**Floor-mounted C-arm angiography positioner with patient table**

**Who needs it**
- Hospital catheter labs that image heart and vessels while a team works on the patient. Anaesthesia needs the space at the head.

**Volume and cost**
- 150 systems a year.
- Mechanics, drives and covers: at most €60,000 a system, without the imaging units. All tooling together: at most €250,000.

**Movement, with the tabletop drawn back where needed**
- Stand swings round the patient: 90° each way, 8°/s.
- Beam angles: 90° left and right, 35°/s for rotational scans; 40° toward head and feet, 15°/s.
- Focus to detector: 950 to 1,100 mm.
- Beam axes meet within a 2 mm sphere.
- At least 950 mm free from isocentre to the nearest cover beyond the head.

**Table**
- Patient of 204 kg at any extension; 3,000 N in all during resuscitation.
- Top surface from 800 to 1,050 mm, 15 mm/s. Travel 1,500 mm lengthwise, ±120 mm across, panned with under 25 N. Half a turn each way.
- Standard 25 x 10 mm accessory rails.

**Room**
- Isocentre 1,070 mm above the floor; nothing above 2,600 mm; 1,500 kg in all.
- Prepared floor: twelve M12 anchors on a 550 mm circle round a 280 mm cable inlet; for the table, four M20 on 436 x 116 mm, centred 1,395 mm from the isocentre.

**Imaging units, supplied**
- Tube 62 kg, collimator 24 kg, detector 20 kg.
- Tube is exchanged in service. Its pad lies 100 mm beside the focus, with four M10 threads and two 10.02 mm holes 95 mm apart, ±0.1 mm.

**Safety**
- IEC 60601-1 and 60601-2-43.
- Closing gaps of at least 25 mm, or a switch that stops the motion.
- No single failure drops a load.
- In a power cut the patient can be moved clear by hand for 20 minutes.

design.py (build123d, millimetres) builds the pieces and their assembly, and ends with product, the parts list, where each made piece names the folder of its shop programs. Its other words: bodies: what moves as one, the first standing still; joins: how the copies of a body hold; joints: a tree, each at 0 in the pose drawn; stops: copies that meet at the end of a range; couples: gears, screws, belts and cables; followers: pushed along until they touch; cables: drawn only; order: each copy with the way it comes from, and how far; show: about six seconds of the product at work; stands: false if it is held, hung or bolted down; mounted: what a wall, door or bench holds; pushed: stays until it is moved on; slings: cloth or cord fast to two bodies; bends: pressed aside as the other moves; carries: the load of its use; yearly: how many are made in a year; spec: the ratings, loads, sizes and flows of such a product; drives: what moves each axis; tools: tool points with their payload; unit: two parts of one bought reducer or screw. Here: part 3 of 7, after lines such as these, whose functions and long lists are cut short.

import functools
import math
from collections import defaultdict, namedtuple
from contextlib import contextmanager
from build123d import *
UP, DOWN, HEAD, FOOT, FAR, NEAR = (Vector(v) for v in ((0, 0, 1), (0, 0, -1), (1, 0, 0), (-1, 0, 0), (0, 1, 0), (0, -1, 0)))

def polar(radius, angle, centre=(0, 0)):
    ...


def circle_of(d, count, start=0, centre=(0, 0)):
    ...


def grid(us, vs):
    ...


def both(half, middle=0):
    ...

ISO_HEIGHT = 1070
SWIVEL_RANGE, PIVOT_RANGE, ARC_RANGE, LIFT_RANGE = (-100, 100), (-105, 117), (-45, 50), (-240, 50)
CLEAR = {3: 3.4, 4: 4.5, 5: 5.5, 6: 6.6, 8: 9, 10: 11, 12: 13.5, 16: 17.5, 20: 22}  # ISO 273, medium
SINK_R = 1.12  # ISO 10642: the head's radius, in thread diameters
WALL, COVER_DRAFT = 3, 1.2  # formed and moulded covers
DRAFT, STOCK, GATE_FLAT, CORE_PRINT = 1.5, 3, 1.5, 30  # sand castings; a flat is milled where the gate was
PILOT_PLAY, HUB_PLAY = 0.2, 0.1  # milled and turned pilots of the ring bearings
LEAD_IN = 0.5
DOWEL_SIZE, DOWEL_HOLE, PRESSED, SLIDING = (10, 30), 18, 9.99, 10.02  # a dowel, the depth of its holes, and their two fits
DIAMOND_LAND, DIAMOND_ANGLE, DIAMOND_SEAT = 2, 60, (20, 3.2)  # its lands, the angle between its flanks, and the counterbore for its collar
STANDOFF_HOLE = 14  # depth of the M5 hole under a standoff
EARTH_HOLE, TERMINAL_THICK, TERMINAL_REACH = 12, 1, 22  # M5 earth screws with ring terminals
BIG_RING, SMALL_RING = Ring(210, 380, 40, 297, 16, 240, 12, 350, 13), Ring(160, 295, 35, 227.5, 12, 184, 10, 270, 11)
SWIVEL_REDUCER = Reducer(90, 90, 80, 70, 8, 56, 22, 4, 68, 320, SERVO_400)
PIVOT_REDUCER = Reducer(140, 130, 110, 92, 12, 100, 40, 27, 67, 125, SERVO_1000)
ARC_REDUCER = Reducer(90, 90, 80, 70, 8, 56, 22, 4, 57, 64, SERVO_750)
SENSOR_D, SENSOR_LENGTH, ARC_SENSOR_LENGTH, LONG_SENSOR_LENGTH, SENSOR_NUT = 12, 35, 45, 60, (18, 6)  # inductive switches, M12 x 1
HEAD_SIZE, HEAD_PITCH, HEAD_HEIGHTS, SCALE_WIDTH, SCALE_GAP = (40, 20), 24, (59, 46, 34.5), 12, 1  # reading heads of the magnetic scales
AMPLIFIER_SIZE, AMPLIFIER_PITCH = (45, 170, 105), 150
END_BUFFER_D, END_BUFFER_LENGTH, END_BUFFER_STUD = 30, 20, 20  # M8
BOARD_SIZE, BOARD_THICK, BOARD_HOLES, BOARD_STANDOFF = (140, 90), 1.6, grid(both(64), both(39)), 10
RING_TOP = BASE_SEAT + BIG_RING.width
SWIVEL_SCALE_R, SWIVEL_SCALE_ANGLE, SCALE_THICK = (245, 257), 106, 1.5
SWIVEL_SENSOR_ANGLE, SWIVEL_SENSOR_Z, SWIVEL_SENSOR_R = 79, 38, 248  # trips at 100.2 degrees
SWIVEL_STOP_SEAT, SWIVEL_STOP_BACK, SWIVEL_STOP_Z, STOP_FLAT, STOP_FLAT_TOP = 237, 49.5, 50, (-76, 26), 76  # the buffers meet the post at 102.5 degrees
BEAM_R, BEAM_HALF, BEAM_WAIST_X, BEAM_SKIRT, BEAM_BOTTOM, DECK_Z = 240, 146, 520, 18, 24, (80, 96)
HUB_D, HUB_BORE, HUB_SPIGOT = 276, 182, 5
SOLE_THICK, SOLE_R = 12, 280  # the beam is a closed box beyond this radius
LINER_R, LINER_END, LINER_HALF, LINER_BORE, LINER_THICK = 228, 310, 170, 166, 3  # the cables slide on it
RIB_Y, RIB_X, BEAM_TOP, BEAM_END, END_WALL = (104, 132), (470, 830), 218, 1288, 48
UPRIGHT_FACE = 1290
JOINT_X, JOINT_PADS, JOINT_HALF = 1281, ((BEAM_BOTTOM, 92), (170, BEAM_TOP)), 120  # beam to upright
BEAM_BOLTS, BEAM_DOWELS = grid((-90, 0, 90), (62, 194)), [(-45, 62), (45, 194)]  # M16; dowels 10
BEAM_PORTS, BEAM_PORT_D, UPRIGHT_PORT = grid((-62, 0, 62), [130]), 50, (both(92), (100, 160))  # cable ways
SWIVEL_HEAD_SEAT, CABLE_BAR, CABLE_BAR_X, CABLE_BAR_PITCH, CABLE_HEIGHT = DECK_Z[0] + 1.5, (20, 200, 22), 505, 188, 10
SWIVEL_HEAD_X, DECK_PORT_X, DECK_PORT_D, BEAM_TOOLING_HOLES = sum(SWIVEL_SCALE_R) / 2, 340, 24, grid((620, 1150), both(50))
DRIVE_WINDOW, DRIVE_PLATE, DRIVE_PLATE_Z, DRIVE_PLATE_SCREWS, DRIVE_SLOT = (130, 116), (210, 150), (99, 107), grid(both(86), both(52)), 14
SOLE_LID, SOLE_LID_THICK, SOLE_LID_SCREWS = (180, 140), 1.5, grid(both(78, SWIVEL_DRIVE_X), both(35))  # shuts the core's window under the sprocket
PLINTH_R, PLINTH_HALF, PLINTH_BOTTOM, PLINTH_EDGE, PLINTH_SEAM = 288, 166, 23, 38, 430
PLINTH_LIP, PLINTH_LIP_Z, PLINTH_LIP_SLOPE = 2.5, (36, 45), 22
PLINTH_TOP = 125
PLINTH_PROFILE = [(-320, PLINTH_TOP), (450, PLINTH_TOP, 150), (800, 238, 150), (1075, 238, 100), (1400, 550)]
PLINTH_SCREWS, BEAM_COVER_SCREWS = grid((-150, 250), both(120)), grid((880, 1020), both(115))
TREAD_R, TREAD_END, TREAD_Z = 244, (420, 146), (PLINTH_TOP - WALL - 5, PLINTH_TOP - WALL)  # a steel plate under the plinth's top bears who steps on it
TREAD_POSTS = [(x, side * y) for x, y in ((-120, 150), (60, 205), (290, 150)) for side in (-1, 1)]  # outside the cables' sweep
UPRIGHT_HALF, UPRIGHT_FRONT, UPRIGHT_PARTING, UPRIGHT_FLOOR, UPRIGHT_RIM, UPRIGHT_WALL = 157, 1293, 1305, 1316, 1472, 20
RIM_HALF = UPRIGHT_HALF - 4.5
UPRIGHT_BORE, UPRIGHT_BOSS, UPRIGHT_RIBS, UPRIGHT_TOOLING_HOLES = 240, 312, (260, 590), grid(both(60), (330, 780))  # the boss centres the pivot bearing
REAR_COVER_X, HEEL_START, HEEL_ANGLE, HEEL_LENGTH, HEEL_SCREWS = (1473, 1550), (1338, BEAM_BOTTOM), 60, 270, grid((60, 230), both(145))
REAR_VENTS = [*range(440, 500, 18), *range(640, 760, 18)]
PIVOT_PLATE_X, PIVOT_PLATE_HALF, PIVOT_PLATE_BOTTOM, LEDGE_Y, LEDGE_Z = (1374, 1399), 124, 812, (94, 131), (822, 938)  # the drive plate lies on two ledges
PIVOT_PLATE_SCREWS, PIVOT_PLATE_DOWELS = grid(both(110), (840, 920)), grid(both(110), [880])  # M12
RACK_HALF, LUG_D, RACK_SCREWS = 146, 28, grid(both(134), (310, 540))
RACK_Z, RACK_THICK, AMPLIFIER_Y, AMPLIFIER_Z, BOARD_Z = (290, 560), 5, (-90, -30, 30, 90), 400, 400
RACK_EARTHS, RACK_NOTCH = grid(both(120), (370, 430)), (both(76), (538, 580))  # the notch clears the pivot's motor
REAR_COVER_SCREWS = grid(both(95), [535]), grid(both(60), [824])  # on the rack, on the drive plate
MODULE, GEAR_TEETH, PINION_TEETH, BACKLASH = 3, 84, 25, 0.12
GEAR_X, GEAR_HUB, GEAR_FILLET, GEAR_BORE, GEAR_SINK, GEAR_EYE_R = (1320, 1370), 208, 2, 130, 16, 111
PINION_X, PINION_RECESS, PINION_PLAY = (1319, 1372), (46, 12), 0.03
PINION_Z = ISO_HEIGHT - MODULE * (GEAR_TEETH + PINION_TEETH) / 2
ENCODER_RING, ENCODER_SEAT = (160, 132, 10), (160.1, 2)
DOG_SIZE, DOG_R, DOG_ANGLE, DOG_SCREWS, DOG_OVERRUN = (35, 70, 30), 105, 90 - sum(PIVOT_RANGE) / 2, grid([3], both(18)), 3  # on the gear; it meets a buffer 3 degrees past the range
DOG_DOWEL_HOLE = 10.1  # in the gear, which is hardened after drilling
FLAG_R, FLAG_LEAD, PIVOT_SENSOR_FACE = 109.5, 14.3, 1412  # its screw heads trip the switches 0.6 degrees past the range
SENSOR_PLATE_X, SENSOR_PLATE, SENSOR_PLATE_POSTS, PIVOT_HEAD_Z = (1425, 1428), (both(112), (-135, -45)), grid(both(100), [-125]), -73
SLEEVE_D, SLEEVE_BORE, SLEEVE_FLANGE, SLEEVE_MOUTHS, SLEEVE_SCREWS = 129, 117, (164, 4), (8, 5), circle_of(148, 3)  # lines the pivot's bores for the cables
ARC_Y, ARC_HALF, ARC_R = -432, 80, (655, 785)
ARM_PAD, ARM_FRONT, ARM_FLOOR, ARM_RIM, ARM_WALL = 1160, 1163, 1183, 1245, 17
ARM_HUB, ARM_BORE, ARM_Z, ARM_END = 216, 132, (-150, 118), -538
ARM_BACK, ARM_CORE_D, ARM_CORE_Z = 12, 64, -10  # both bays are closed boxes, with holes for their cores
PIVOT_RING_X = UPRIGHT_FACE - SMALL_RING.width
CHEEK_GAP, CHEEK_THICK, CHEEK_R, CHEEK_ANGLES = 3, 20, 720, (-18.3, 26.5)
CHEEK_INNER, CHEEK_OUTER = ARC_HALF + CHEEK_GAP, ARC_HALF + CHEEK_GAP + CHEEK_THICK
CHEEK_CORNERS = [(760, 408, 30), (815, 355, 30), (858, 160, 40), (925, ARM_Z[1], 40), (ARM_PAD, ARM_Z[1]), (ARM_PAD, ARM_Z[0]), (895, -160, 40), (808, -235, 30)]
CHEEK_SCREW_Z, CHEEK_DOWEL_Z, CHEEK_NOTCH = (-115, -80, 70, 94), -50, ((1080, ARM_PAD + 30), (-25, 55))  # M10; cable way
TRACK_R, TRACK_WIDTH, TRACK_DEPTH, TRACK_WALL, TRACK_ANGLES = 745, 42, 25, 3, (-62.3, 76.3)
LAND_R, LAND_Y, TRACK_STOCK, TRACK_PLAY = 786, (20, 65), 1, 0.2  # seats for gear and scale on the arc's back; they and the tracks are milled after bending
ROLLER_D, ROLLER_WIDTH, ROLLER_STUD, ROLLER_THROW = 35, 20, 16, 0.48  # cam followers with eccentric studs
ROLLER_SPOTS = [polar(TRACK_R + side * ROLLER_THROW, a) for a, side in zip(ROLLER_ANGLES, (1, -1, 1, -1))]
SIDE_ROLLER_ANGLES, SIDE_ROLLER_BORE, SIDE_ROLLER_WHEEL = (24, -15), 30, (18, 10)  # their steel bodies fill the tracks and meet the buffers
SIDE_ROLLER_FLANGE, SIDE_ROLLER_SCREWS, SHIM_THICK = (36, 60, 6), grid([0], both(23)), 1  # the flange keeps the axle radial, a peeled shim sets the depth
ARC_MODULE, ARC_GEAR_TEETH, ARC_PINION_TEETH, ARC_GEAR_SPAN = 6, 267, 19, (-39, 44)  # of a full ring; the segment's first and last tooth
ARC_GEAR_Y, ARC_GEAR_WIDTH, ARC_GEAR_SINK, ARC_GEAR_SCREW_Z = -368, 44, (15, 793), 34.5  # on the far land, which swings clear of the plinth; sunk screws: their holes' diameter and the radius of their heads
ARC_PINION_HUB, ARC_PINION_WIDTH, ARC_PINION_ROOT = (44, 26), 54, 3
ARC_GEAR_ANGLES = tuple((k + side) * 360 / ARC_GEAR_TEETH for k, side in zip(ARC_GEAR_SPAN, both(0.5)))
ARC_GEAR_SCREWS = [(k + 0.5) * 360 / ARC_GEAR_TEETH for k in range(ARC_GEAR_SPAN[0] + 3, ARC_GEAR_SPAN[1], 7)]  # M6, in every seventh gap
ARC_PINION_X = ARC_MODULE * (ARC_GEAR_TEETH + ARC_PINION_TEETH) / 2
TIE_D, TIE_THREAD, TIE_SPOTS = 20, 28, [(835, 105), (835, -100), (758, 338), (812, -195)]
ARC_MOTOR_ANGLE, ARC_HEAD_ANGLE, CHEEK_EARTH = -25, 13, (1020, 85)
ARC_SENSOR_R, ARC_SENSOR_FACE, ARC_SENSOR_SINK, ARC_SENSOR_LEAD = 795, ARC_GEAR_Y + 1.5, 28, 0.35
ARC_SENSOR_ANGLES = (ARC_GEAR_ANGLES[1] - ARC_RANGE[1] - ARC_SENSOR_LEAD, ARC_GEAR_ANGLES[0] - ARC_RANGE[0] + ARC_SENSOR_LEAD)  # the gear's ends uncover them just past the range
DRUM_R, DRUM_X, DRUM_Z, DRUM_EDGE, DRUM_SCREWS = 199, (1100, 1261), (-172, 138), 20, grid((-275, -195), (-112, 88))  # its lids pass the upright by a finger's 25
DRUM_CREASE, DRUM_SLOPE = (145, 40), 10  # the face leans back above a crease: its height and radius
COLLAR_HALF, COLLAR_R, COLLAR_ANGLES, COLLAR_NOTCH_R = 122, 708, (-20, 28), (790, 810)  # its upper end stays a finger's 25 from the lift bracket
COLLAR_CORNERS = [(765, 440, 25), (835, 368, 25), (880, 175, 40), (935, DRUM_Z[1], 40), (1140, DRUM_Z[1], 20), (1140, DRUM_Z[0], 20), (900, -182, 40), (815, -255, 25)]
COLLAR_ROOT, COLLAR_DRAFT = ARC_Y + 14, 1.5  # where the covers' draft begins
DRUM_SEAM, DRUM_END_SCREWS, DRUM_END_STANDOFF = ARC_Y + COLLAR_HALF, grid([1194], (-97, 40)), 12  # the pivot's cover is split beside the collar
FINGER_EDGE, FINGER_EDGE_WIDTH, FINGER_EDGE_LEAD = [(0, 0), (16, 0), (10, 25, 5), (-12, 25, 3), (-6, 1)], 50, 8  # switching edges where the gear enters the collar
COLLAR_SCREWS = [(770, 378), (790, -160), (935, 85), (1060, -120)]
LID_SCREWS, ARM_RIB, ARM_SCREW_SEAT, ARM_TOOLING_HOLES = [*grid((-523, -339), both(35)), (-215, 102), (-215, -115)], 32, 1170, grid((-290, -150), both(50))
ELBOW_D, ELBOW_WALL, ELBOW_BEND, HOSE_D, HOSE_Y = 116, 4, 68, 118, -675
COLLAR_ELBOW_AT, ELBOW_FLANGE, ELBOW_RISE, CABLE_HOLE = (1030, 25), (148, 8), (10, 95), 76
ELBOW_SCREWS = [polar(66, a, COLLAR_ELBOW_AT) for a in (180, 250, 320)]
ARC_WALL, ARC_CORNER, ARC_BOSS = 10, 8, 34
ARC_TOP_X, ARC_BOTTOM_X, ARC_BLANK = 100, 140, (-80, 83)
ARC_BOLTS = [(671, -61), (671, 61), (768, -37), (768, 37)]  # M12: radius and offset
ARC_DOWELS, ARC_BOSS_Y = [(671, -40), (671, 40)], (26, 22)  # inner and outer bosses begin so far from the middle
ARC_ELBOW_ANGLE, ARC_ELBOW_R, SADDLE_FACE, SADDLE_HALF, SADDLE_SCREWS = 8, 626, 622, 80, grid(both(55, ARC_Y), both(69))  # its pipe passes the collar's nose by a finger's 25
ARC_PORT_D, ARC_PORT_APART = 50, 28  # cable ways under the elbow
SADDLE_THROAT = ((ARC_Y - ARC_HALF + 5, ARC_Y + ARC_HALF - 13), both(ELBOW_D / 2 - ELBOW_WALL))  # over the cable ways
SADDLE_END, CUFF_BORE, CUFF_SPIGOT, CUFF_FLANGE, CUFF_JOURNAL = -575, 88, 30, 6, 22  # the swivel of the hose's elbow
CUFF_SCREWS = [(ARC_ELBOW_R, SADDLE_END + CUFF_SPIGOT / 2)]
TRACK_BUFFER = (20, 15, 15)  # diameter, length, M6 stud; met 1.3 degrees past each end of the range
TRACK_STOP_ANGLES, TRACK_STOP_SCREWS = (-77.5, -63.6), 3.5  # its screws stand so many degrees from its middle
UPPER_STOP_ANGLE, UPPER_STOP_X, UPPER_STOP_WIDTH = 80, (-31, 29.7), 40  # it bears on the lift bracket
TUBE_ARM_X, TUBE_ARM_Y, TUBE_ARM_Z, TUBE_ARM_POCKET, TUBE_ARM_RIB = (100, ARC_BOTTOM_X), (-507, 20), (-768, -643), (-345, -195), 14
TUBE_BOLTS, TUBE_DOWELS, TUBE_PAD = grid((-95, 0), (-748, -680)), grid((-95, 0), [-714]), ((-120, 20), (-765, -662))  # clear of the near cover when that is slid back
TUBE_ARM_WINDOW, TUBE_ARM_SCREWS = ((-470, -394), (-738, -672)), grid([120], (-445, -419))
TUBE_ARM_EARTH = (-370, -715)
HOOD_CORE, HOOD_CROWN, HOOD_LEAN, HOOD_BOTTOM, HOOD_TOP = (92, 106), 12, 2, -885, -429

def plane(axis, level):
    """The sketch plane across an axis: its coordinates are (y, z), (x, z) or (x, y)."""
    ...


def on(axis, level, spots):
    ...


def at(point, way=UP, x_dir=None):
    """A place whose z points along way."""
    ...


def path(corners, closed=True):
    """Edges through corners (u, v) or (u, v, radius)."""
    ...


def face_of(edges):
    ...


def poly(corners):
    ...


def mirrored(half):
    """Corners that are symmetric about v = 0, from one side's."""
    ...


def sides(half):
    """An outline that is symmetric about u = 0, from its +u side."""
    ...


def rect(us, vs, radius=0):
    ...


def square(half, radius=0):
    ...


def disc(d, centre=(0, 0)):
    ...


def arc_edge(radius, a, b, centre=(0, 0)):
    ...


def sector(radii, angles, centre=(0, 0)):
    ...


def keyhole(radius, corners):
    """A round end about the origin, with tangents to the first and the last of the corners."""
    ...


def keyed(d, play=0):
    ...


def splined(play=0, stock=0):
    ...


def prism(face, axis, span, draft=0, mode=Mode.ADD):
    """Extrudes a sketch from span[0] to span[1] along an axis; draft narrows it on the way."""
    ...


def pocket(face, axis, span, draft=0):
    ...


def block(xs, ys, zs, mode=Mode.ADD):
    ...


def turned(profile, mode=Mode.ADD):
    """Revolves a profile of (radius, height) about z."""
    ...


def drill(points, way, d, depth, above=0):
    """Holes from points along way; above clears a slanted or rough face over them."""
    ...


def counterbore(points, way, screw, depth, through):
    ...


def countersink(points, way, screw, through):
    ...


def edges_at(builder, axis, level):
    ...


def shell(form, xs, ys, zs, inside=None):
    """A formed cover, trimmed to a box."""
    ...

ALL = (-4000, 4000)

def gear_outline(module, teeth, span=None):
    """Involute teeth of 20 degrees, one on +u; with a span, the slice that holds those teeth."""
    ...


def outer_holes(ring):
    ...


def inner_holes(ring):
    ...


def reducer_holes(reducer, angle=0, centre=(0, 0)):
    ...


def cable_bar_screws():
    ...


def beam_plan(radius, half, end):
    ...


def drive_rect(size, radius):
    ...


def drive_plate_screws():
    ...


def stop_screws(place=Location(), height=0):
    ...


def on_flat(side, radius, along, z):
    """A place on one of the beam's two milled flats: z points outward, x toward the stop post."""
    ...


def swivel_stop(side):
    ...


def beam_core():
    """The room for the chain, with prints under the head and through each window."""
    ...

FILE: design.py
@functools.cache
def beam_form():
    parting, deck = DECK_Z
    inner, outer, wall = *RIB_Y, BEAM_END - END_WALL
    with BuildPart() as ribs:
        prism(poly([(RIB_X[0], -outer), (BEAM_END - 1, -outer, 8), (BEAM_END - 1, outer, 8), (RIB_X[0], outer), (RIB_X[0], inner), (wall, inner, 15), (wall, -inner, 15), (RIB_X[0], -inner)]), "z", (deck, BEAM_TOP), DRAFT)
        pocket(poly([(RIB_X[0] - 30, deck), (RIB_X[1], BEAM_TOP), (RIB_X[1], BEAM_TOP + 1), (RIB_X[0] - 30, BEAM_TOP + 1)]), "y", ALL)
    with BuildPart() as beam:
        for end in (deck, BEAM_BOTTOM):
            prism(beam_plan(BEAM_R, BEAM_HALF, BEAM_END), "z", (parting, end), DRAFT)
        add(ribs.part)
        prism(drive_rect((DRIVE_PLATE[0] + 16, DRIVE_PLATE[1] + 4), 12), "z", (deck, DRIVE_PLATE_Z[0] + STOCK), 10)
        fillet(edges_at(beam, "z", deck).filter_by(lambda e: abs(e.center().Y) < inner + 1 and RIB_X[1] < e.center().X < wall + 1), 2.5)
    return beam.part


def stop_flat(side):
    return Rot(0, 0, side * SWIVEL_SENSOR_ANGLE) * rect((SWIVEL_STOP_SEAT, BEAM_R + 25), sorted(side * t for t in STOP_FLAT), 11)


def head_seat():
    return rect(both(20, SWIVEL_HEAD_X), both(30), 11)


def make_beam():
    deck, form, core = DECK_Z[1], beam_form(), beam_core()
    with BuildPart() as beam:
        add(form)
        add(core, mode=Mode.SUBTRACT)
        pocket(disc(HUB_D + 10), "z", (RING_TOP - HUB_SPIGOT, BEAM_BOTTOM))
        pocket(disc(HUB_D + 10) - disc(BIG_RING.bore - PILOT_PLAY), "z", (RING_TOP, BEAM_BOTTOM))
        pocket(drive_rect((DRIVE_PLATE[0] + 20, DRIVE_PLATE[1] + 10), 0), "z", (DRIVE_PLATE_Z[0], DRIVE_PLATE_Z[1]))
        for zs in JOINT_PADS:
            block((JOINT_X, BEAM_END + 1), ALL, zs, Mode.SUBTRACT)
        counterbore(on("z", deck, inner_holes(BIG_RING)), DOWN, 12, 13, deck - RING_TOP)
        pocket(head_seat(), "z", (DECK_Z[0], SWIVEL_HEAD_SEAT))
        counterbore(on("z", deck, grid([SWIVEL_HEAD_X], both(HEAD_PITCH / 2))), DOWN, 4, 4, deck - DECK_Z[0])
        drill(on("z", DRIVE_PLATE_Z[0], drive_plate_screws()), DOWN, 10, DRIVE_PLATE_Z[0] - DECK_Z[0])
        drill(on("z", deck, TREAD_POSTS + cable_bar_screws()), DOWN, 5, deck - DECK_Z[0])
        drill(on("z", deck, BEAM_TOOLING_HOLES), DOWN, CLEAR[6], deck - BEAM_BOTTOM)
        drill(on("z", BEAM_BOTTOM, SOLE_LID_SCREWS), UP, 5, SOLE_THICK)
        drill([(DECK_PORT_X, 0, deck)], DOWN, DECK_PORT_D, deck - DECK_Z[0])
        drill(on("z", BEAM_TOP, BEAM_COVER_SCREWS), DOWN, 5, STANDOFF_HOLE)
        drill(on("x", JOINT_X, BEAM_BOLTS), FOOT, 16, END_WALL)
        drill(on("x", JOINT_X, BEAM_DOWELS), FOOT, PRESSED, DOWEL_HOLE)
        drill(on("x", BEAM_END, BEAM_PORTS), FOOT, BEAM_PORT_D, END_WALL + 1)
        for side in (-1, 1):
            inward = -on_flat(side, 0, 0, 0).z_axis.direction
            pocket(stop_flat(side), "z", (BEAM_BOTTOM, STOP_FLAT_TOP))
            drill(stop_screws(swivel_stop(side)), inward, 8, BEAM_SKIRT + 1)
            drill([on_flat(side, SWIVEL_STOP_SEAT, 0, SWIVEL_SENSOR_Z).position], inward, SENSOR_D, BEAM_SKIRT + 1)
    return beam.part


def make_deck_liner():
    """Keeps the cables off the iron and off the edge of its bore, and shuts the hand hole."""
    with BuildPart() as liner:
        prism(keyhole(LINER_R, [(LINER_END, -LINER_HALF, 20), (LINER_END, LINER_HALF, 20)]) - disc(LINER_BORE), "z", (0, LINER_THICK))
        drill(on("z", 0, TREAD_POSTS), UP, CLEAR[5], LINER_THICK)
    return liner.part

def make_tread_plate():
    (end, half), thick = TREAD_END, TREAD_Z[1] - TREAD_Z[0]
    with BuildPart() as plate:
        prism(keyhole(TREAD_R, [(end, -half, 20), (end, half, 20)]), "z", TREAD_Z)
        countersink(on("z", TREAD_Z[1], TREAD_POSTS), DOWN, 5, thick)
        drill(on("z", TREAD_Z[1], PLINTH_SCREWS), DOWN, 5, thick)
    return plate.part


def make_sole_lid():
    with BuildPart() as lid:
        prism(drive_rect(SOLE_LID, 15), "z", (0, SOLE_LID_THICK))
        drill(on("z", 0, SOLE_LID_SCREWS), UP, CLEAR[5], SOLE_LID_THICK)
    return lid.part


def make_swivel_drive_plate():
    with BuildPart() as plate:
        with BuildSketch():
            RectangleRounded(*DRIVE_PLATE, 10)
            Circle(SWIVEL_REDUCER.pilot / 2 + 0.2, mode=Mode.SUBTRACT)
            with Locations(*reducer_holes(SWIVEL_REDUCER)):
                Circle(CLEAR[8] / 2, mode=Mode.SUBTRACT)
            with Locations(*DRIVE_PLATE_SCREWS):  # slots to tension the chain
                SlotCenterToCenter(DRIVE_SLOT / 2, CLEAR[10], mode=Mode.SUBTRACT)
        extrude(amount=DRIVE_PLATE_Z[1] - DRIVE_PLATE_Z[0])
    return plate.part


@functools.cache
def plinth_form():
    """Plinth, ramp and wedge, as one skin with a lip round its foot."""
    bottom, end = PLINTH_BOTTOM - 20, PLINTH_PROFILE[-1][0]
    with BuildPart() as lip:
        prism(beam_plan(PLINTH_R + 0.7 + PLINTH_LIP, PLINTH_HALF + 0.7 + PLINTH_LIP, end + 100), "z", (bottom, PLINTH_LIP_Z[0]), 2)
        extrude(lip.faces().sort_by(Axis.Z)[-1], PLINTH_LIP_Z[1] - PLINTH_LIP_Z[0], taper=PLINTH_LIP_SLOPE)
        block((end, ALL[1]), ALL, ALL, Mode.SUBTRACT)
    with BuildPart() as form:
        prism(beam_plan(PLINTH_R + 0.7, PLINTH_HALF + 0.7, end + 100), "z", (bottom, PLINTH_PROFILE[-1][1] + 20), 2)
        prism(poly([(PLINTH_PROFILE[0][0], bottom), *PLINTH_PROFILE, (end, bottom)]), "y", ALL, mode=Mode.INTERSECT)
        top = [e for f in form.faces() if f.normal_at().Z > 0.5 for e in f.edges()]
        fillet([e for e in top if sum(e.is_same(other) for other in top) == 1 and e.center().X < end - 1], PLINTH_EDGE)
        add(lip.part)
    return form.part


def make_plinth_cover():
    with BuildPart() as cover:
        shell(plinth_form, (ALL[0], PLINTH_SEAM - 0.5), ALL, (PLINTH_BOTTOM, ALL[1]))
        drill(on("z", PLINTH_TOP, PLINTH_SCREWS), DOWN, CLEAR[5], WALL)
    return cover.part


def make_beam_cover():
    with BuildPart() as cover:
        shell(plinth_form, (PLINTH_SEAM + 0.5, UPRIGHT_FRONT - 1), ALL, (PLINTH_BOTTOM, ALL[1]))
        drill(on("z", PLINTH_PROFILE[2][1], BEAM_COVER_SCREWS), DOWN, CLEAR[5], WALL)
    return cover.part


def upright_outline(half, corner):
    bottom = BEAM_BOTTOM + UPRIGHT_HALF - half - ISO_HEIGHT
    return Pos(0, ISO_HEIGHT) * keyhole(half, [(-half, bottom, corner), (half, bottom, corner)])


def about_pivot(spots):
    return [(y, z + ISO_HEIGHT) for y, z in spots]


def pivot_ring_screws():
    return about_pivot(outer_holes(SMALL_RING))


def ledge_seat(side):
    return rect(sorted((side * (LEDGE_Y[0] - 12), side * LEDGE_Y[1])), (PIVOT_PLATE_BOTTOM - 4, LEDGE_Z[1] + 24), 11)


HEEL = Pos(HEEL_START[0], 0, HEEL_START[1]) * Rot(0, -HEEL_ANGLE, 0)  # x runs up the heel, z into the upright


def heel_cut(start, end):
    return poly([polar(-60, HEEL_ANGLE, start), end, (end[0], -60)])


@functools.cache
def upright_casting():
    rim = UPRIGHT_RIM + STOCK
    with BuildPart() as upright:
        for end in (UPRIGHT_FRONT, rim):
            prism(upright_outline(UPRIGHT_HALF, 25), "x", (UPRIGHT_PARTING, end), DRAFT)
        fillet(edges_at(upright, "x", UPRIGHT_FRONT), 7)
        pocket(upright_outline(UPRIGHT_HALF - UPRIGHT_WALL, 14), "x", (rim, UPRIGHT_FLOOR), DRAFT)
        for z in UPRIGHT_RIBS:
            prism(rect(both(UPRIGHT_HALF - 10), both(8, z)), "x", (UPRIGHT_FLOOR, UPRIGHT_FLOOR + 20), 3)
        for y, z in RACK_SCREWS:  # lugs for the rack
            prism(disc(LUG_D + 6, (y, z)), "x", (UPRIGHT_FLOOR, rim), DRAFT)
        for side in (-1, 1):
            prism(rect(sorted((side * LEDGE_Y[0], side * (UPRIGHT_HALF - 7))), LEDGE_Z, 10), "x", (UPRIGHT_FLOOR, PIVOT_PLATE_X[0] + STOCK), DRAFT)
        fillet(edges_at(upright, "x", UPRIGHT_FLOOR), 3)
        prism(disc(UPRIGHT_BOSS, (0, ISO_HEIGHT)), "x", (UPRIGHT_PARTING, UPRIGHT_FACE - STOCK), DRAFT)
        for low, high in JOINT_PADS:
            prism(rect(both(JOINT_HALF), (max(low + 2, BEAM_BOTTOM + 9), high - 2), 6), "x", (UPRIGHT_FRONT, JOINT_X - STOCK), 3)
        for end in (UPRIGHT_FACE - STOCK, UPRIGHT_FLOOR):
            pocket(disc(UPRIGHT_BORE, (0, ISO_HEIGHT)), "x", (UPRIGHT_PARTING, end), -DRAFT)
            pocket(rect(*UPRIGHT_PORT, 20), "x", (UPRIGHT_PARTING, end), -DRAFT)
        pocket(heel_cut(HEEL_START, polar(2 * HEEL_LENGTH, HEEL_ANGLE, HEEL_START)), "y", ALL)
    return upright.part


def make_upright():
    with BuildPart() as upright:
        add(upright_casting())
        block((UPRIGHT_RIM, ALL[1]), ALL, ALL, Mode.SUBTRACT)
        block((0, JOINT_X), ALL, ALL, Mode.SUBTRACT)
        block(ALL, ALL, (0, BEAM_BOTTOM + GATE_FLAT), Mode.SUBTRACT)
        pocket(disc(SMALL_RING.outer + HUB_PLAY, (0, ISO_HEIGHT)), "x", (UPRIGHT_FACE, JOINT_X))
        for side in (-1, 1):
            pocket(ledge_seat(side), "x", (PIVOT_PLATE_X[0], UPRIGHT_RIM))
        drill(on("x", UPRIGHT_FACE, pivot_ring_screws()), HEAD, 10, 23)
        drill(on("x", JOINT_X, BEAM_BOLTS), HEAD, CLEAR[16], UPRIGHT_FLOOR - JOINT_X)
        drill(on("x", JOINT_X, BEAM_DOWELS), HEAD, SLIDING, DOWEL_HOLE)
        drill(on("x", PIVOT_PLATE_X[0], PIVOT_PLATE_SCREWS), FOOT, 12, 30)
        drill(on("x", PIVOT_PLATE_X[0], PIVOT_PLATE_DOWELS), FOOT, PRESSED, DOWEL_HOLE)
        drill(on("x", UPRIGHT_RIM, RACK_SCREWS), FOOT, 6, 20)
        drill(on("x", UPRIGHT_FRONT, UPRIGHT_TOOLING_HOLES), HEAD, CLEAR[6], UPRIGHT_FLOOR - UPRIGHT_FRONT)
        drill([(HEEL * Pos(*spot)).position for spot in HEEL_SCREWS], HEEL.z_axis.direction, 5, STANDOFF_HOLE, 1)
    return upright.part


def make_heel_plate():
    with BuildPart() as plate:
        prism(poly(mirrored([(4, UPRIGHT_HALF - 1.5, 26), (HEEL_LENGTH - 2, RIM_HALF, 2)])), "z", (-2, 0))
        drill(on("z", 0, HEEL_SCREWS), DOWN, CLEAR[5], 2)
    return plate.part


@functools.cache
def rear_cover_form():
    with BuildPart() as form:
        prism(upright_outline(RIM_HALF + 1.5, 30), "x", (REAR_COVER_X[0] - 20, REAR_COVER_X[1]), 4)
        pocket(heel_cut(HEEL_START, polar(2 * HEEL_LENGTH, HEEL_ANGLE, HEEL_START)), "y", ALL)
        fillet([e for e in form.edges() if min((e @ 0).X, (e @ 1).X) > REAR_COVER_X[1] - 1 or abs((HEEL.inverse() * Pos(e @ 0.5)).position.Z) < 0.01 and (e @ 0.5).X > REAR_COVER_X[0]], 20)
    return form.part


def rear_vent(z):
    return rect(both(80), both(4, z), 3.9)


def make_rear_cover():
    with BuildPart() as cover:
        shell(rear_cover_form, (REAR_COVER_X[0], ALL[1]), ALL, ALL)
        drill(on("x", REAR_COVER_X[1], sum(REAR_COVER_SCREWS, [])), FOOT, CLEAR[5], WALL)
        for z in REAR_VENTS:
            pocket(rear_vent(z), "x", (REAR_COVER_X[1], REAR_COVER_X[1] - WALL))
    return cover.part


def board_holes(centre):
    return [(centre[0] + u, centre[1] + v) for u, v in BOARD_HOLES]


def amplifier_screws(us, z):
    return grid(us, both(AMPLIFIER_PITCH / 2, z))


def make_amplifier_rack():
    with BuildPart() as rack:
        prism(rect(both(RACK_HALF), RACK_Z, 8) - rect(*RACK_NOTCH, 8), "x", (0, RACK_THICK))
        for y in both(50):  # cable ways to the board
            pocket(rect(both(25, y), both(12, REAR_COVER_SCREWS[0][0][1] - 22), 11), "x", (0, RACK_THICK))
        for spots, d in ((RACK_SCREWS, CLEAR[6]), (amplifier_screws(AMPLIFIER_Y, AMPLIFIER_Z), CLEAR[4]), (board_holes((0, BOARD_Z)), 3), (REAR_COVER_SCREWS[0] + RACK_EARTHS, 5)):
            drill(on("x", 0, spots), HEAD, d, RACK_THICK)
    return rack.part


def make_io_board():
    with BuildPart() as board:
        with BuildSketch():
            Rectangle(*BOARD_SIZE)
            with Locations(*BOARD_HOLES):
                Circle(1.6, mode=Mode.SUBTRACT)
        extrude(amount=BOARD_THICK)
    return board.part


def hub_profile(length):
    """A hub that is piloted in the small ring bearing and seats on it at z = 0."""
    bore, spigot = GEAR_BORE / 2, (SMALL_RING.bore - HUB_PLAY) / 2
    return [(bore, -4), (spigot - LEAD_IN, -4), (spigot, LEAD_IN - 4), (spigot, 0), (GEAR_HUB / 2, 0), (GEAR_HUB / 2, length), (bore, length)]


DOG, DOG_DOWEL = Rot(0, 0, DOG_ANGLE) * Pos(DOG_R, 0), [(DOG_SCREWS[0][0], 0)]


def dog_holes(spots, place=Location()):
    return [(place * Pos(*spot)).position for spot in spots]


def make_pivot_dog():
    with BuildPart() as dog:
        Box(*DOG_SIZE, align=(Align.CENTER, Align.CENTER, Align.MIN))
        drill(dog_holes(DOG_SCREWS), UP, CLEAR[10], DOG_SIZE[2])
        drill(dog_holes(DOG_DOWEL), UP, PRESSED, DOG_SIZE[2])
    return dog.part


def make_pivot_gear():
    back, face = (x - UPRIGHT_FACE for x in GEAR_X)
    with BuildPart() as gear:
        turned([*hub_profile(back)[:5], (GEAR_HUB / 2, back, GEAR_FILLET), (GEAR_EYE_R, back), (GEAR_EYE_R, face), (GEAR_BORE / 2, face)])
        prism(gear_outline(MODULE, GEAR_TEETH) - disc(GEAR_BORE), "z", (back, face))
        drill([(0, 0, face)], DOWN, *ENCODER_SEAT)
        counterbore(on("z", face, inner_holes(SMALL_RING)), DOWN, 10, GEAR_SINK, face)
        drill(on("z", face, circle_of(2 * GEAR_EYE_R, 2)), DOWN, 8, face - back)  # for lifting
        drill(dog_holes(DOG_SCREWS, DOG * Pos(0, 0, face)), DOWN, 10, 25)
        drill(dog_holes(DOG_DOWEL, DOG * Pos(0, 0, face)), DOWN, DOG_DOWEL_HOLE, DOWEL_HOLE)
    return gear.part


def make_pivot_pinion():
    width = PINION_X[1] - PINION_X[0]
    with BuildPart() as pinion:
        prism(gear_outline(MODULE, PINION_TEETH), "z", (0, width))
        pocket(splined(PINION_PLAY), "z", (0, width))
        drill([(0, 0, width)], DOWN, *PINION_RECESS)
    return pinion.part


def pivot_buffer_seats():
    """On the drive plate's edge, square to the dog at each end of its way: z points at the dog, x away from the pivot's axis."""
    turns = [Pos(sum(PIVOT_PLATE_X) / 2, 0, ISO_HEIGHT) * Rot(DOG_ANGLE + end + side * DOG_OVERRUN, 0, 0) for end, side in zip(PIVOT_RANGE, (-1, 1))]
    return [turn * at((0, DOG_R, side * (DOG_SIZE[1] / 2 + END_BUFFER_LENGTH)), DOWN * side, FAR) for turn, side in zip(turns, (-1, 1))]


def make_pivot_drive_plate():
    (front, back), seat = PIVOT_PLATE_X, pivot_buffer_seats()[0]
    along = seat.x_axis.direction
    inner, outer = (seat.position + along * reach for reach in (-END_BUFFER_D / 2 - 2, (PIVOT_PLATE_HALF - seat.position.Y) / along.Y))
    with BuildPart() as plate:
        prism(sides([(PIVOT_PLATE_HALF, PIVOT_PLATE_BOTTOM, 12), (outer.Y, outer.Z, 12), (inner.Y, inner.Z)]), "x", PIVOT_PLATE_X)
        counterbore(on("x", front, reducer_holes(PIVOT_REDUCER, 0, (0, PINION_Z))), HEAD, 12, 13, back - front)
        for spots, d in (([(0, PINION_Z)], PIVOT_REDUCER.pilot - HUB_PLAY), (PIVOT_PLATE_SCREWS, CLEAR[12]), (PIVOT_PLATE_DOWELS, SLIDING), (about_pivot(SENSOR_PLATE_POSTS) + REAR_COVER_SCREWS[1], 5)):
            drill(on("x", front, spots), HEAD, d, back - front)
        for place in pivot_buffer_seats():
            drill([place.position], -place.z_axis.direction, 8, END_BUFFER_STUD + 3)
    return plate.part


def pivot_sensors():
    return [polar(FLAG_R, DOG_ANGLE + end + lead) for end, lead in zip(PIVOT_RANGE, both(FLAG_LEAD))]


def make_sensor_plate():
    with BuildPart() as plate:
        prism(rect(*SENSOR_PLATE, 6) - disc(GEAR_BORE - 6) - square(PIVOT_REDUCER.side / 2 + 3, 6).moved(Pos(0, PINION_Z - ISO_HEIGHT)), "x", SENSOR_PLATE_X)
        for spots, d in ((pivot_sensors(), SENSOR_D), (SENSOR_PLATE_POSTS, CLEAR[5]), (grid(both(HEAD_PITCH / 2), [PIVOT_HEAD_Z]), CLEAR[4])):
            drill(on("x", SENSOR_PLATE_X[0], spots), HEAD, d, 3)
    return plate.part


# ==== Offset arm and collar


def arm_outline(back=0):
    return keyhole(ARM_HUB / 2 - back, [(ARM_END + back, ARM_Z[1] - back, 10), (ARM_END + back, ARM_Z[0] + back, 10)])


def cheek_screws():
    return grid(both(CHEEK_INNER + CHEEK_THICK / 2, ARC_Y), CHEEK_SCREW_Z)


def cheek_dowels():
    return grid(both(CHEEK_INNER + CHEEK_THICK / 2, ARC_Y), [CHEEK_DOWEL_Z])


@functools.cache
def offset_arm_cores():
    """The two bays, each with a print through front and back."""
    parting, rib, cores = (ARM_FRONT + ARM_FLOOR) / 2, ARC_Y + CHEEK_INNER + CHEEK_THICK / 2, []
    for ys in ((ARM_END + ARM_RIB, rib - ARM_RIB / 2), (rib + ARM_RIB / 2, -ARM_HUB / 2 - 2)):
        bay = (arm_outline(ARM_WALL) & rect(ys, ALL)).face()
        with BuildPart() as core:
            prism(bay.fillet_2d(14, bay.vertices()), "x", (ARM_RIM - ARM_BACK, ARM_FLOOR), DRAFT)
            fillet(edges_at(core, "x", ARM_FLOOR) + edges_at(core, "x", ARM_RIM - ARM_BACK), 5)
            for end in (ARM_FRONT - CORE_PRINT, ARM_RIM + CORE_PRINT):
                prism(disc(ARM_CORE_D, (sum(ys) / 2, ARM_CORE_Z)), "x", (parting, end), DRAFT)
        cores.append(core.part)
    return cores


@functools.cache
def offset_arm_form():
    parting, nose = (ARM_FRONT + ARM_FLOOR) / 2, PIVOT_RING_X + HUB_SPIGOT + STOCK
    with BuildPart() as arm:
        for end in (ARM_FRONT, ARM_RIM):
            prism(arm_outline(), "x", (parting, end), DRAFT)
        prism(disc(ARM_HUB - 6), "x", (ARM_RIM, nose), DRAFT)
        prism(rect((ARM_END + 1, ARC_Y + CHEEK_OUTER + 2), (ARM_Z[0] + 19, ARM_Z[1] - 6), 10), "x", (ARM_FRONT, ARM_PAD - STOCK), 5)
        for end in (ARM_FRONT, nose):
            pocket(disc(ARM_BORE), "x", (parting, end), -DRAFT)
    return arm.part


def make_offset_arm():
    form, cores = offset_arm_form(), offset_arm_cores()
    with BuildPart() as arm:
        add(form)
        add(cores, mode=Mode.SUBTRACT)
        block((0, ARM_PAD), ALL, ALL, Mode.SUBTRACT)
        block(ALL, (ALL[0], ARM_END + GATE_FLAT), ALL, Mode.SUBTRACT)
        block((PIVOT_RING_X + HUB_SPIGOT, ALL[1]), ALL, ALL, Mode.SUBTRACT)
        pocket(disc(ARM_HUB + 10) - disc(SMALL_RING.bore - PILOT_PLAY), "x", (PIVOT_RING_X, UPRIGHT_FACE))
        counterbore(on("x", ARM_FRONT, inner_holes(SMALL_RING)), HEAD, 10, ARM_SCREW_SEAT - ARM_FRONT, PIVOT_RING_X - ARM_FRONT)
        counterbore(on("x", ARM_RIM, cheek_screws()), FOOT, 10, 11, ARM_RIM - ARM_PAD)
        drill(on("x", ARM_RIM, LID_SCREWS), FOOT, 5, STANDOFF_HOLE)
        drill(on("x", ARM_FRONT, DRUM_SCREWS), HEAD, 5, STANDOFF_HOLE)
        drill(on("y", ARM_END + GATE_FLAT, DRUM_END_SCREWS), FAR, 5, STANDOFF_HOLE)
        drill(on("x", ARM_FRONT, ARM_TOOLING_HOLES), HEAD, CLEAR[6], ARM_RIM - ARM_FRONT)
        drill(on("x", ARM_PAD, cheek_dowels()), HEAD, PRESSED, DOWEL_HOLE)
        drill(on("x", ARM_FRONT, SLEEVE_SCREWS), HEAD, 4, 12)
    return arm.part


def sleeve_length():
    return GEAR_X[1] - ENCODER_SEAT[1] + ENCODER_RING[2] - ARM_FRONT


def make_pivot_sleeve():
    """Its flange seats on z = 0; both mouths are rounded."""
    (flange, thick), bore, length = SLEEVE_FLANGE, SLEEVE_BORE / 2, sleeve_length()
    with BuildPart() as sleeve:
        turned([(bore, -thick, SLEEVE_MOUTHS[0]), (flange / 2, -thick), (flange / 2, 0), (SLEEVE_D / 2, 0), (SLEEVE_D / 2, length), (bore, length, SLEEVE_MOUTHS[1])])
        drill(on("z", 0, SLEEVE_SCREWS), DOWN, CLEAR[4], thick)
    return sleeve.part


def drum_outline(grown=0):
    radius = DRUM_R + grown
    outline = (disc(2 * radius) + rect((ARC_Y - COLLAR_HALF - grown, 0), (DRUM_Z[0] - grown, DRUM_Z[1] + grown), 30)).face()
    return outline.fillet_2d(60, outline.vertices().filter_by(lambda v: -radius < v.X < -1 and abs(math.hypot(v.X, v.Y) - radius) < 1))


def arm_lid(side):
    """Closes the pivot cover from behind, round the bearing."""
    with BuildPart() as lid:
        prism((drum_outline() - disc(SMALL_RING.outer + 5)) & rect(ALL, sorted((0.5 * side, ALL[1] * side))), "x", (DRUM_X[1], DRUM_X[1] + 2))
        drill(on("x", DRUM_X[1], [spot for spot in LID_SCREWS if spot[1] * side > 0]), HEAD, CLEAR[5], 2)
    return lid.part


def make_upper_arm_lid():
    return arm_lid(1)


def make_lower_arm_lid():
    return arm_lid(-1)


@functools.cache
def drum_form():
    face, back = DRUM_X[0], DRUM_X[1] + 20
    top = polar(DRUM_R, 90 - DRUM_SLOPE, (face, DRUM_CREASE[0]))
    with BuildPart() as form:
        prism(drum_outline(0.7), "x", (back, face), 2)
        prism(poly([(face, -top[1]), (face, *DRUM_CREASE), top, (back + 1, top[1]), (back + 1, -top[1])]), "y", ALL, mode=Mode.INTERSECT)
        front = [e for f in form.faces() if f.normal_at().X < -0.8 for e in f.edges()]
        fillet([e for e in front if sum(e.is_same(other) for other in front) == 1], DRUM_EDGE)
    return form.part


def drum_window():
    return rect((ARC_Y - CHEEK_OUTER - 2, DRUM_SEAM + 12), (ARM_Z[0] - 4, ARM_Z[1] + 4), 6)


def make_pivot_cover():
    """Comes off past the collar, and bares the cables' twist loop and the arm's screws."""
    with BuildPart() as cover:
        shell(drum_form, (0, DRUM_X[1] - 0.3), (DRUM_SEAM + 0.5, ALL[1]), ALL)
        drill(on("x", DRUM_X[0], DRUM_SCREWS), HEAD, CLEAR[5], WALL)
    return cover.part


def make_pivot_end_cover():
    """Slides over the arm's end, astride the cheeks."""
    with BuildPart() as cover:
        shell(drum_form, (0, DRUM_X[1] - 0.3), (ALL[0], DRUM_SEAM - 0.5), ALL)
        pocket(drum_window(), "x", (DRUM_X[0], DRUM_X[0] + DRUM_EDGE + 5))
        drill(on("y", ARM_END, DRUM_END_SCREWS), NEAR, CLEAR[5], DRUM_EDGE)
    return cover.part


def curved_outline(radius, angles, corners):
    """An outline that follows the arc at radius and goes on through corners."""
    return face_of([arc_edge(radius, *angles), *path([polar(radius, angles[1]), *corners, polar(radius, angles[0])], False)])


def side_roller_spots():
    return [polar(TRACK_R, a) for a in SIDE_ROLLER_ANGLES]


def side_roller_screws():
    return [polar(along, a + 90, spot) for a, spot in zip(SIDE_ROLLER_ANGLES, side_roller_spots()) for _, along in SIDE_ROLLER_SCREWS]


def arc_head_screws():
    return [polar(side * HEAD_PITCH / 2, ARC_HEAD_ANGLE + 90, polar(LAND_R + SCALE_THICK + SCALE_GAP + HEAD_SIZE[1] / 2, ARC_HEAD_ANGLE)) for side in (-1, 1)]


def arc_sensors():
    return [polar(ARC_SENSOR_R, a) for a in ARC_SENSOR_ANGLES]


def arc_reducer_screws():
    return reducer_holes(ARC_REDUCER, ARC_MOTOR_ANGLE, (ARC_PINION_X, 0))


def cheek(side, holes, notch=None, sinks=()):
    inner, outer = (ARC_Y + side * y for y in (CHEEK_INNER, CHEEK_OUTER))
    with BuildPart() as plate:
        prism(curved_outline(CHEEK_R, CHEEK_ANGLES, CHEEK_CORNERS), "y", (inner, outer))
        if notch:
            pocket(rect(*notch, 25), "y", (inner, outer))
        for spots, d in ((ROLLER_SPOTS, ROLLER_STUD + 0.05), (side_roller_spots(), SIDE_ROLLER_BORE), (side_roller_screws(), 6), (TIE_SPOTS, CLEAR[10]), (COLLAR_SCREWS, 5), *holes):
            drill(on("y", inner, spots), FAR * side, d, CHEEK_THICK)
        for spot in sinks:  # for the lock nuts of the limit switches
            drill(on("y", outer, [spot]), NEAR * side, ARC_SENSOR_SINK, SENSOR_NUT[1])
        drill(on("x", ARM_PAD, grid([(inner + outer) / 2], CHEEK_SCREW_Z)), FOOT, 10, 33)
        drill([(ARM_PAD, (inner + outer) / 2, CHEEK_DOWEL_Z)], FOOT, SLIDING, DOWEL_HOLE)
    return plate.part


def make_near_cheek():
    return cheek(-1, [([(ARC_PINION_X, 0)], ARC_REDUCER.pilot - HUB_PLAY), (arc_reducer_screws(), CLEAR[8]), (arc_head_screws(), CLEAR[4]), ([COLLAR_ELBOW_AT], CABLE_HOLE), (ELBOW_SCREWS, 5)])


def make_far_cheek():
    return cheek(1, [(arc_sensors(), SENSOR_D), ([CHEEK_EARTH], 5)], CHEEK_NOTCH, arc_sensors())


def make_collar_tie():
    r = TIE_D / 2
    with BuildPart() as tie:
        turned([(0, -CHEEK_INNER), (r - LEAD_IN, -CHEEK_INNER), (r, LEAD_IN - CHEEK_INNER), (r, CHEEK_INNER - LEAD_IN), (r - LEAD_IN, CHEEK_INNER), (0, CHEEK_INNER)])
        for way in (UP, DOWN):
            drill([way * CHEEK_INNER], -way, 10, TIE_THREAD)
    return tie.part


def make_arc_pinion():
    """Its hub seats on the shaft's shoulder at z = 0."""
    (hub, length), teeth = ARC_PINION_HUB, gear_outline(ARC_MODULE, ARC_PINION_TEETH)
    roots = teeth.vertices().group_by(lambda v: round(math.hypot(v.X, v.Y), 2))[0]
    with BuildPart() as pinion:
        prism(teeth.fillet_2d(ARC_PINION_ROOT, roots), "z", (length, ARC_PINION_WIDTH))
        turned([(0, 0), (hub / 2, 0), (hub / 2, length, GEAR_FILLET), (hub / 2 + 2 * GEAR_FILLET, length), (0, length + 1)])
        pocket(keyed(ARC_REDUCER.shaft + PINION_PLAY, PINION_PLAY), "z", (0, ARC_PINION_WIDTH))
    return pinion.part


def collar_outline():
    outline = curved_outline(COLLAR_R, COLLAR_ANGLES, COLLAR_CORNERS)
    return outline.fillet_2d(16, outline.vertices().filter_by(lambda v: math.hypot(v.X, v.Y) < COLLAR_R + 1))


@functools.cache
def collar_form():
    """The near half; the far one is its mirror image."""
    with BuildPart() as form:
        prism(collar_outline(), "y", (COLLAR_ROOT, ARC_Y - COLLAR_HALF), COLLAR_DRAFT)
        fillet(edges_at(form, "y", ARC_Y - COLLAR_HALF), 10)
    return form.part


def finger_edge_places():
    """On the far cover's end walls, over the gear: z points out of the wall, x away from the arc."""
    y, places = ARC_GEAR_Y - ARC_GEAR_WIDTH / 2, []
    for start, end, along, side in ((polar(COLLAR_R, COLLAR_ANGLES[1]), COLLAR_CORNERS[0], 122, 1), (polar(COLLAR_R, COLLAR_ANGLES[0]), COLLAR_CORNERS[-1], 112, -1)):
        start, end = on("y", y, [start[:2], end[:2]])
        way, lean = (end - start).normalized(), math.tan(math.radians(COLLAR_DRAFT))
        out = way.cross(FAR) * side
        places.append(at(start + way * along - out * (lean * (y + COLLAR_ROOT - 2 * ARC_Y)), out + FAR * lean, way))
    return places


def make_finger_edge():
    with BuildPart() as edge:
        prism(poly(FINGER_EDGE), "y", both(FINGER_EDGE_WIDTH / 2))
    return edge.part


def collar_half(holes):
    face = ARC_Y - COLLAR_HALF
    with BuildPart() as cover:
        shell(collar_form, (0, DRUM_X[0] - 3.5), (ALL[0], ARC_Y - 0.3), ALL)
        pocket(disc(2 * COLLAR_NOTCH_R[0]), "y", (ARC_Y, ARC_Y - CHEEK_INNER))  # the arc passes
        for spots, d in holes:
            drill(on("y", face, spots), FAR, d, WALL)
    return cover.part


def make_near_collar_cover():
    return collar_half([(COLLAR_SCREWS + ELBOW_SCREWS, CLEAR[5]), ([COLLAR_ELBOW_AT], ELBOW_D - 16)])


def make_far_collar_cover():
    half = collar_half([(COLLAR_SCREWS, CLEAR[5])])
    with BuildPart() as cover:
        add(half.mirror(plane("y", ARC_Y)))
        pocket(disc(2 * COLLAR_NOTCH_R[1]) - disc(2 * ARC_R[1]), "y", (ARC_Y, ARC_GEAR_Y + 3))  # the gear passes
        for place in finger_edge_places():
            drill([(place * Pos(FINGER_EDGE_LEAD, 0)).position], -way_of(place), CLEAR[5], WALL + 1)
    return cover.part


def elbow_pipe(d, centre, start, rise, mode=Mode.ADD):
    """A pipe along -y from start, which turns up at the hose's plane."""
    x, z = centre
    line = Wire(path([(start, z), (HOSE_Y, z, ELBOW_BEND), (HOSE_Y, z + ELBOW_BEND + rise)], False))
    sweep(plane("y", start) * disc(d, centre), plane("x", x) * line, mode=mode)


def flange_front(x):
    """The collar elbow's flange thins from the parting."""
    return ARC_Y - COLLAR_HALF - ELBOW_FLANGE[1] + abs(x - COLLAR_ELBOW_AT[0]) * math.tan(math.radians(DRAFT))

def collar_elbow_form():
    face, xs = ARC_Y - COLLAR_HALF, both(ELBOW_FLANGE[0], COLLAR_ELBOW_AT[0])
    with BuildPart() as form:
        prism(disc(ELBOW_FLANGE[0], COLLAR_ELBOW_AT), "y", (face, face - ELBOW_FLANGE[1] - 1))
        prism(poly([(xs[0], face + 1), *[(x, flange_front(x)) for x in (xs[0], COLLAR_ELBOW_AT[0], xs[1])], (xs[1], face + 1)]), "z", ALL, mode=Mode.INTERSECT)
        elbow_pipe(ELBOW_D, COLLAR_ELBOW_AT, face, ELBOW_RISE[0])
    return form.part


def make_collar_elbow():
    face, form = ARC_Y - COLLAR_HALF, collar_elbow_form()
    with BuildPart() as elbow:
        add(form)
        elbow_pipe(ELBOW_D - 2 * ELBOW_WALL, COLLAR_ELBOW_AT, face, ELBOW_RISE[0], Mode.SUBTRACT)
        drill(on("y", face, ELBOW_SCREWS), NEAR, CLEAR[5], ELBOW_FLANGE[1])
    return elbow.part


# ==== Arc, tube and lift bracket


def arc_section(stock=0):
    """The extrusion as (radius, offset): its outline with two tracks and two lands, which get stock, and its hollow between four screw bosses."""
    (inner, outer), (inner_boss, outer_boss), land = ARC_R, ARC_BOSS_Y, LAND_R + stock
    low, high = both((TRACK_WIDTH + TRACK_PLAY) / 2, TRACK_R)
    floor = ARC_HALF - TRACK_DEPTH
    track = [(low + stock, ARC_HALF), (low + stock, floor + stock), (high - stock, floor + stock), (high - stock, ARC_HALF)]
    outline = [(inner, ARC_HALF, ARC_CORNER), *track, (outer, ARC_HALF, ARC_CORNER), (outer, LAND_Y[1]), (land, LAND_Y[1]), (land, LAND_Y[0]), (outer, LAND_Y[0])]
    hollow = [(inner + ARC_WALL, inner_boss), (inner + ARC_BOSS, inner_boss), (inner + ARC_BOSS, ARC_HALF - ARC_WALL), (low - ARC_WALL, ARC_HALF - ARC_WALL), (low - ARC_WALL, floor - ARC_WALL),
              (outer - ARC_BOSS, floor - ARC_WALL), (outer - ARC_BOSS, outer_boss), (outer - ARC_WALL, outer_boss)]
    return poly(mirrored(outline)) - poly(mirrored(hollow))


def bent(section, angles, mode=Mode.ADD):
    """Sweeps a section of (radius, y) round the arc's axis; angles count from +x toward +z."""
    revolve(Rot(0, -angles[0], 0) * section.face(), Axis((0, 0, 0), (0, -1, 0)), angles[1] - angles[0], mode=mode)


def on_arc(radius, angle, y):
    x, z = polar(radius, angle)
    return Vector(x, y, z)


def arc_bolts(x, way, spots=ARC_BOLTS):
    """The (y, z) of the screws or dowels in the upper (way 1) or lower end face."""
    return [(ARC_Y + y, way * math.sqrt(r * r - x * x)) for r, y in spots]


ARC_ELBOW = Rot(0, -ARC_ELBOW_ANGLE, 0)


def gear_screw_seats(radius):
    """Each screw of the arc's gear: its place at a radius, and its way in."""
    return [(on_arc(radius, a, ARC_GEAR_Y - ARC_GEAR_SCREW_Z), on_arc(-1, a, 0)) for a in ARC_GEAR_SCREWS]


def make_arc():
    with BuildPart() as arc:
        bent(Pos(0, ARC_Y) * arc_section(), ARC_BLANK)
        for x, way in ((ARC_TOP_X, 1), (ARC_BOTTOM_X, -1)):
            block((0, x), ALL, (0, way * ALL[1]), Mode.SUBTRACT)
            drill(on("x", x, arc_bolts(x, way)), HEAD, 12, 30)
            drill(on("x", x, arc_bolts(x, way, ARC_DOWELS)), HEAD, PRESSED, DOWEL_HOLE)
        way = on_arc(1, ARC_ELBOW_ANGLE, 0)
        drill([(ARC_ELBOW * Pos(p)).position for p in on("x", SADDLE_FACE, SADDLE_SCREWS)], way, 5, 46)
        drill([on_arc(ARC_R[0], ARC_ELBOW_ANGLE, ARC_Y) + on_arc(v, ARC_ELBOW_ANGLE + 90, 0) for v in both(ARC_PORT_APART)], way, ARC_PORT_D, ARC_WALL + 1, 4)
        for way in (NEAR, FAR):
            drill(on("y", ARC_Y + way.Y * (ARC_HALF - TRACK_DEPTH), track_stop_screws()), -way, 6, ARC_WALL)
        for seat, inward in gear_screw_seats(LAND_R):
            drill([seat], inward, 6, 18, 1)
    return arc.part


def make_raceway():
    """A hardened channel, about the track's middle angle; its floor lies on y = 0."""
    half = (TRACK_ANGLES[1] - TRACK_ANGLES[0]) / 2
    with BuildPart() as raceway:
        bent(rect(both(TRACK_WIDTH / 2, TRACK_R), (0, TRACK_DEPTH)) - rect(both(TRACK_WIDTH / 2 - TRACK_WALL, TRACK_R), (TRACK_WALL, TRACK_DEPTH)), both(half))
    return raceway.part


def track_stop_screws():
    return [polar(TRACK_R, a) for a in both(TRACK_STOP_SCREWS, sum(TRACK_STOP_ANGLES) / 2)]


def track_stop_ends():
    """z points out of each end face."""
    return [at(on_arc(TRACK_R, a, 0), on_arc(1, a + 90 * side, 0)) for a, side in zip(TRACK_STOP_ANGLES, (-1, 1))]


def make_track_stop():
    """Both ends are tapped for the buffer, so that it fits either track."""
    with BuildPart() as stop:
        prism(sector(both(TRACK_WIDTH / 2 - 0.1, TRACK_R), TRACK_STOP_ANGLES), "y", both(TRACK_DEPTH / 2))
        countersink(on("y", -TRACK_DEPTH / 2, track_stop_screws()), FAR, 6, TRACK_DEPTH)
        for end in track_stop_ends():
            drill([end.position], -end.z_axis.direction, 6, TRACK_BUFFER[2] + 3)
    return stop.part


def make_upper_track_stop():
    """Lies along x, with y outward; its far end is mitred to the arc's end face."""
    (start, end), half = UPPER_STOP_X, UPPER_STOP_WIDTH / 2
    lean = half * math.tan(math.radians(90 - UPPER_STOP_ANGLE))
    with BuildPart() as stop:
        prism(poly([(start, -half), (end - lean, -half), (end + lean, half), (start, half)]), "z", both(TRACK_DEPTH / 2))
        drill([(start, 0, 0)], HEAD, 6, TRACK_BUFFER[2] + 3)
    return stop.part


def make_arc_gear():
    """A segment about the arc's axis; the pinion's track begins at z = 0."""
    d, seat = ARC_GEAR_SINK
    with BuildPart() as hole:
        turned([(0, LAND_R - seat - 1), (CLEAR[6] / 2, LAND_R - seat - 1), (CLEAR[6] / 2, CLEAR[6] / 2 - SINK_R * 6 - 0.05), (d / 2, d / 2 - SINK_R * 6 - 0.05), (d / 2, 3 * ARC_MODULE), (0, 3 * ARC_MODULE)])
    with BuildPart() as gear:
        prism(gear_outline(ARC_MODULE, ARC_GEAR_TEETH, ARC_GEAR_SPAN) & sector((LAND_R, ARC_PINION_X), ARC_GEAR_ANGLES), "z", (0, ARC_GEAR_WIDTH))
        with Locations(*[at((*polar(seat, a), ARC_GEAR_SCREW_Z), polar(1, a)) for a in ARC_GEAR_SCREWS]):
            add(hole.part, mode=Mode.SUBTRACT)
    return gear.part


def arc_clearance(y):
    """What the arc takes from the hose's saddle, up to a drafted step at y."""
    step = lambda x: (x, y - (x - ARC_ELBOW_R) * math.tan(math.radians(DRAFT)))
    with BuildPart() as clearance:
        prism(poly([step(600), step(800), (800, 0), (600, 0)]), "z", both(200))
        pocket(disc(2 * ARC_R[0]), "y", ALL)
    return clearance.part


def saddle_pipe(d, end):
    """A pipe whose far end is drafted from the parting."""
    back = lambda x: (x, end - abs(x - ARC_ELBOW_R) * math.tan(math.radians(DRAFT)))
    with BuildPart() as pipe:
        prism(disc(d, (ARC_ELBOW_R, 0)), "y", (end + 1, SADDLE_END))
        pocket(poly([back(500), back(ARC_ELBOW_R), back(800), (800, 0), (500, 0)]), "z", ALL)
    return pipe.part


def saddle_form():
    """About the arc's axis, with its middle on +x."""
    near, far = both(ARC_HALF + 1, ARC_Y)
    pipe, clearance = saddle_pipe(ELBOW_D, far - 3), arc_clearance(near - 1)
    with BuildPart() as form:
        for x in (SADDLE_FACE, ARC_R[0] + 1):
            prism(rect((near + 1, far), both(SADDLE_HALF), 6), "x", (ARC_ELBOW_R, x), 3)
        add(pipe)
        add(clearance, mode=Mode.SUBTRACT)
    return form.part


def saddle_bore():
    near, far = both(ARC_HALF + 1, ARC_Y)
    return saddle_pipe(ELBOW_D - 2 * ELBOW_WALL, far - 3 - ELBOW_WALL) - (arc_clearance(near - 1 - ELBOW_WALL) - arc_clearance(near - 1))


def make_hose_saddle():
    form, bore = saddle_form(), saddle_bore()
    with BuildPart() as saddle:
        add(form)
        add(bore, mode=Mode.SUBTRACT)
        pocket(rect(*SADDLE_THROAT, 8), "x", (ARC_ELBOW_R, ARC_R[0] + 1), 3)
        drill(on("x", SADDLE_FACE, SADDLE_SCREWS), HEAD, CLEAR[5], ARC_R[0] - SADDLE_FACE)
        drill(on("z", ELBOW_D / 2, CUFF_SCREWS), DOWN, CLEAR[5], ELBOW_D)
    return saddle.part


def tube_arm_pocket():
    return rect(TUBE_ARM_POCKET, (TUBE_ARM_Z[0] + TUBE_ARM_RIB, TUBE_ARM_Z[1] - TUBE_ARM_RIB), 14)


def make_tube_arm():
    front, back = TUBE_ARM_X
    with BuildPart() as arm:
        prism(rect(TUBE_ARM_Y, TUBE_ARM_Z, 6) - rect(*TUBE_ARM_WINDOW, 14), "x", TUBE_ARM_X)
        pocket(tube_arm_pocket(), "x", (front, back - TUBE_ARM_RIB))
        counterbore(on("x", front, arc_bolts(back, -1)), HEAD, 12, 13, back - front)
        counterbore(on("x", back, TUBE_BOLTS), FOOT, 10, 11, back - front)
        drill(on("x", back, arc_bolts(back, -1, ARC_DOWELS)), FOOT, SLIDING, back - front)
        drill(on("x", front, TUBE_DOWELS), HEAD, PRESSED, back - front)
        drill(on("x", front, TUBE_DOWELS[:1]), HEAD, *DIAMOND_SEAT)
        drill(on("x", front, [TUBE_ARM_EARTH]), HEAD, 5, EARTH_HOLE)
        for z, way in zip(TUBE_ARM_Z, (UP, DOWN)):
            drill(on("z", z, TUBE_ARM_SCREWS), way, 4, 16)
    return arm.part


def hood_lean(side):
    """Each half of the tube cover leans in, which gives its floor draft."""
    return Pos(0, 0, HOOD_BOTTOM) * Rot(side * HOOD_LEAN, 0, 0) * Pos(0, 0, -HOOD_BOTTOM)
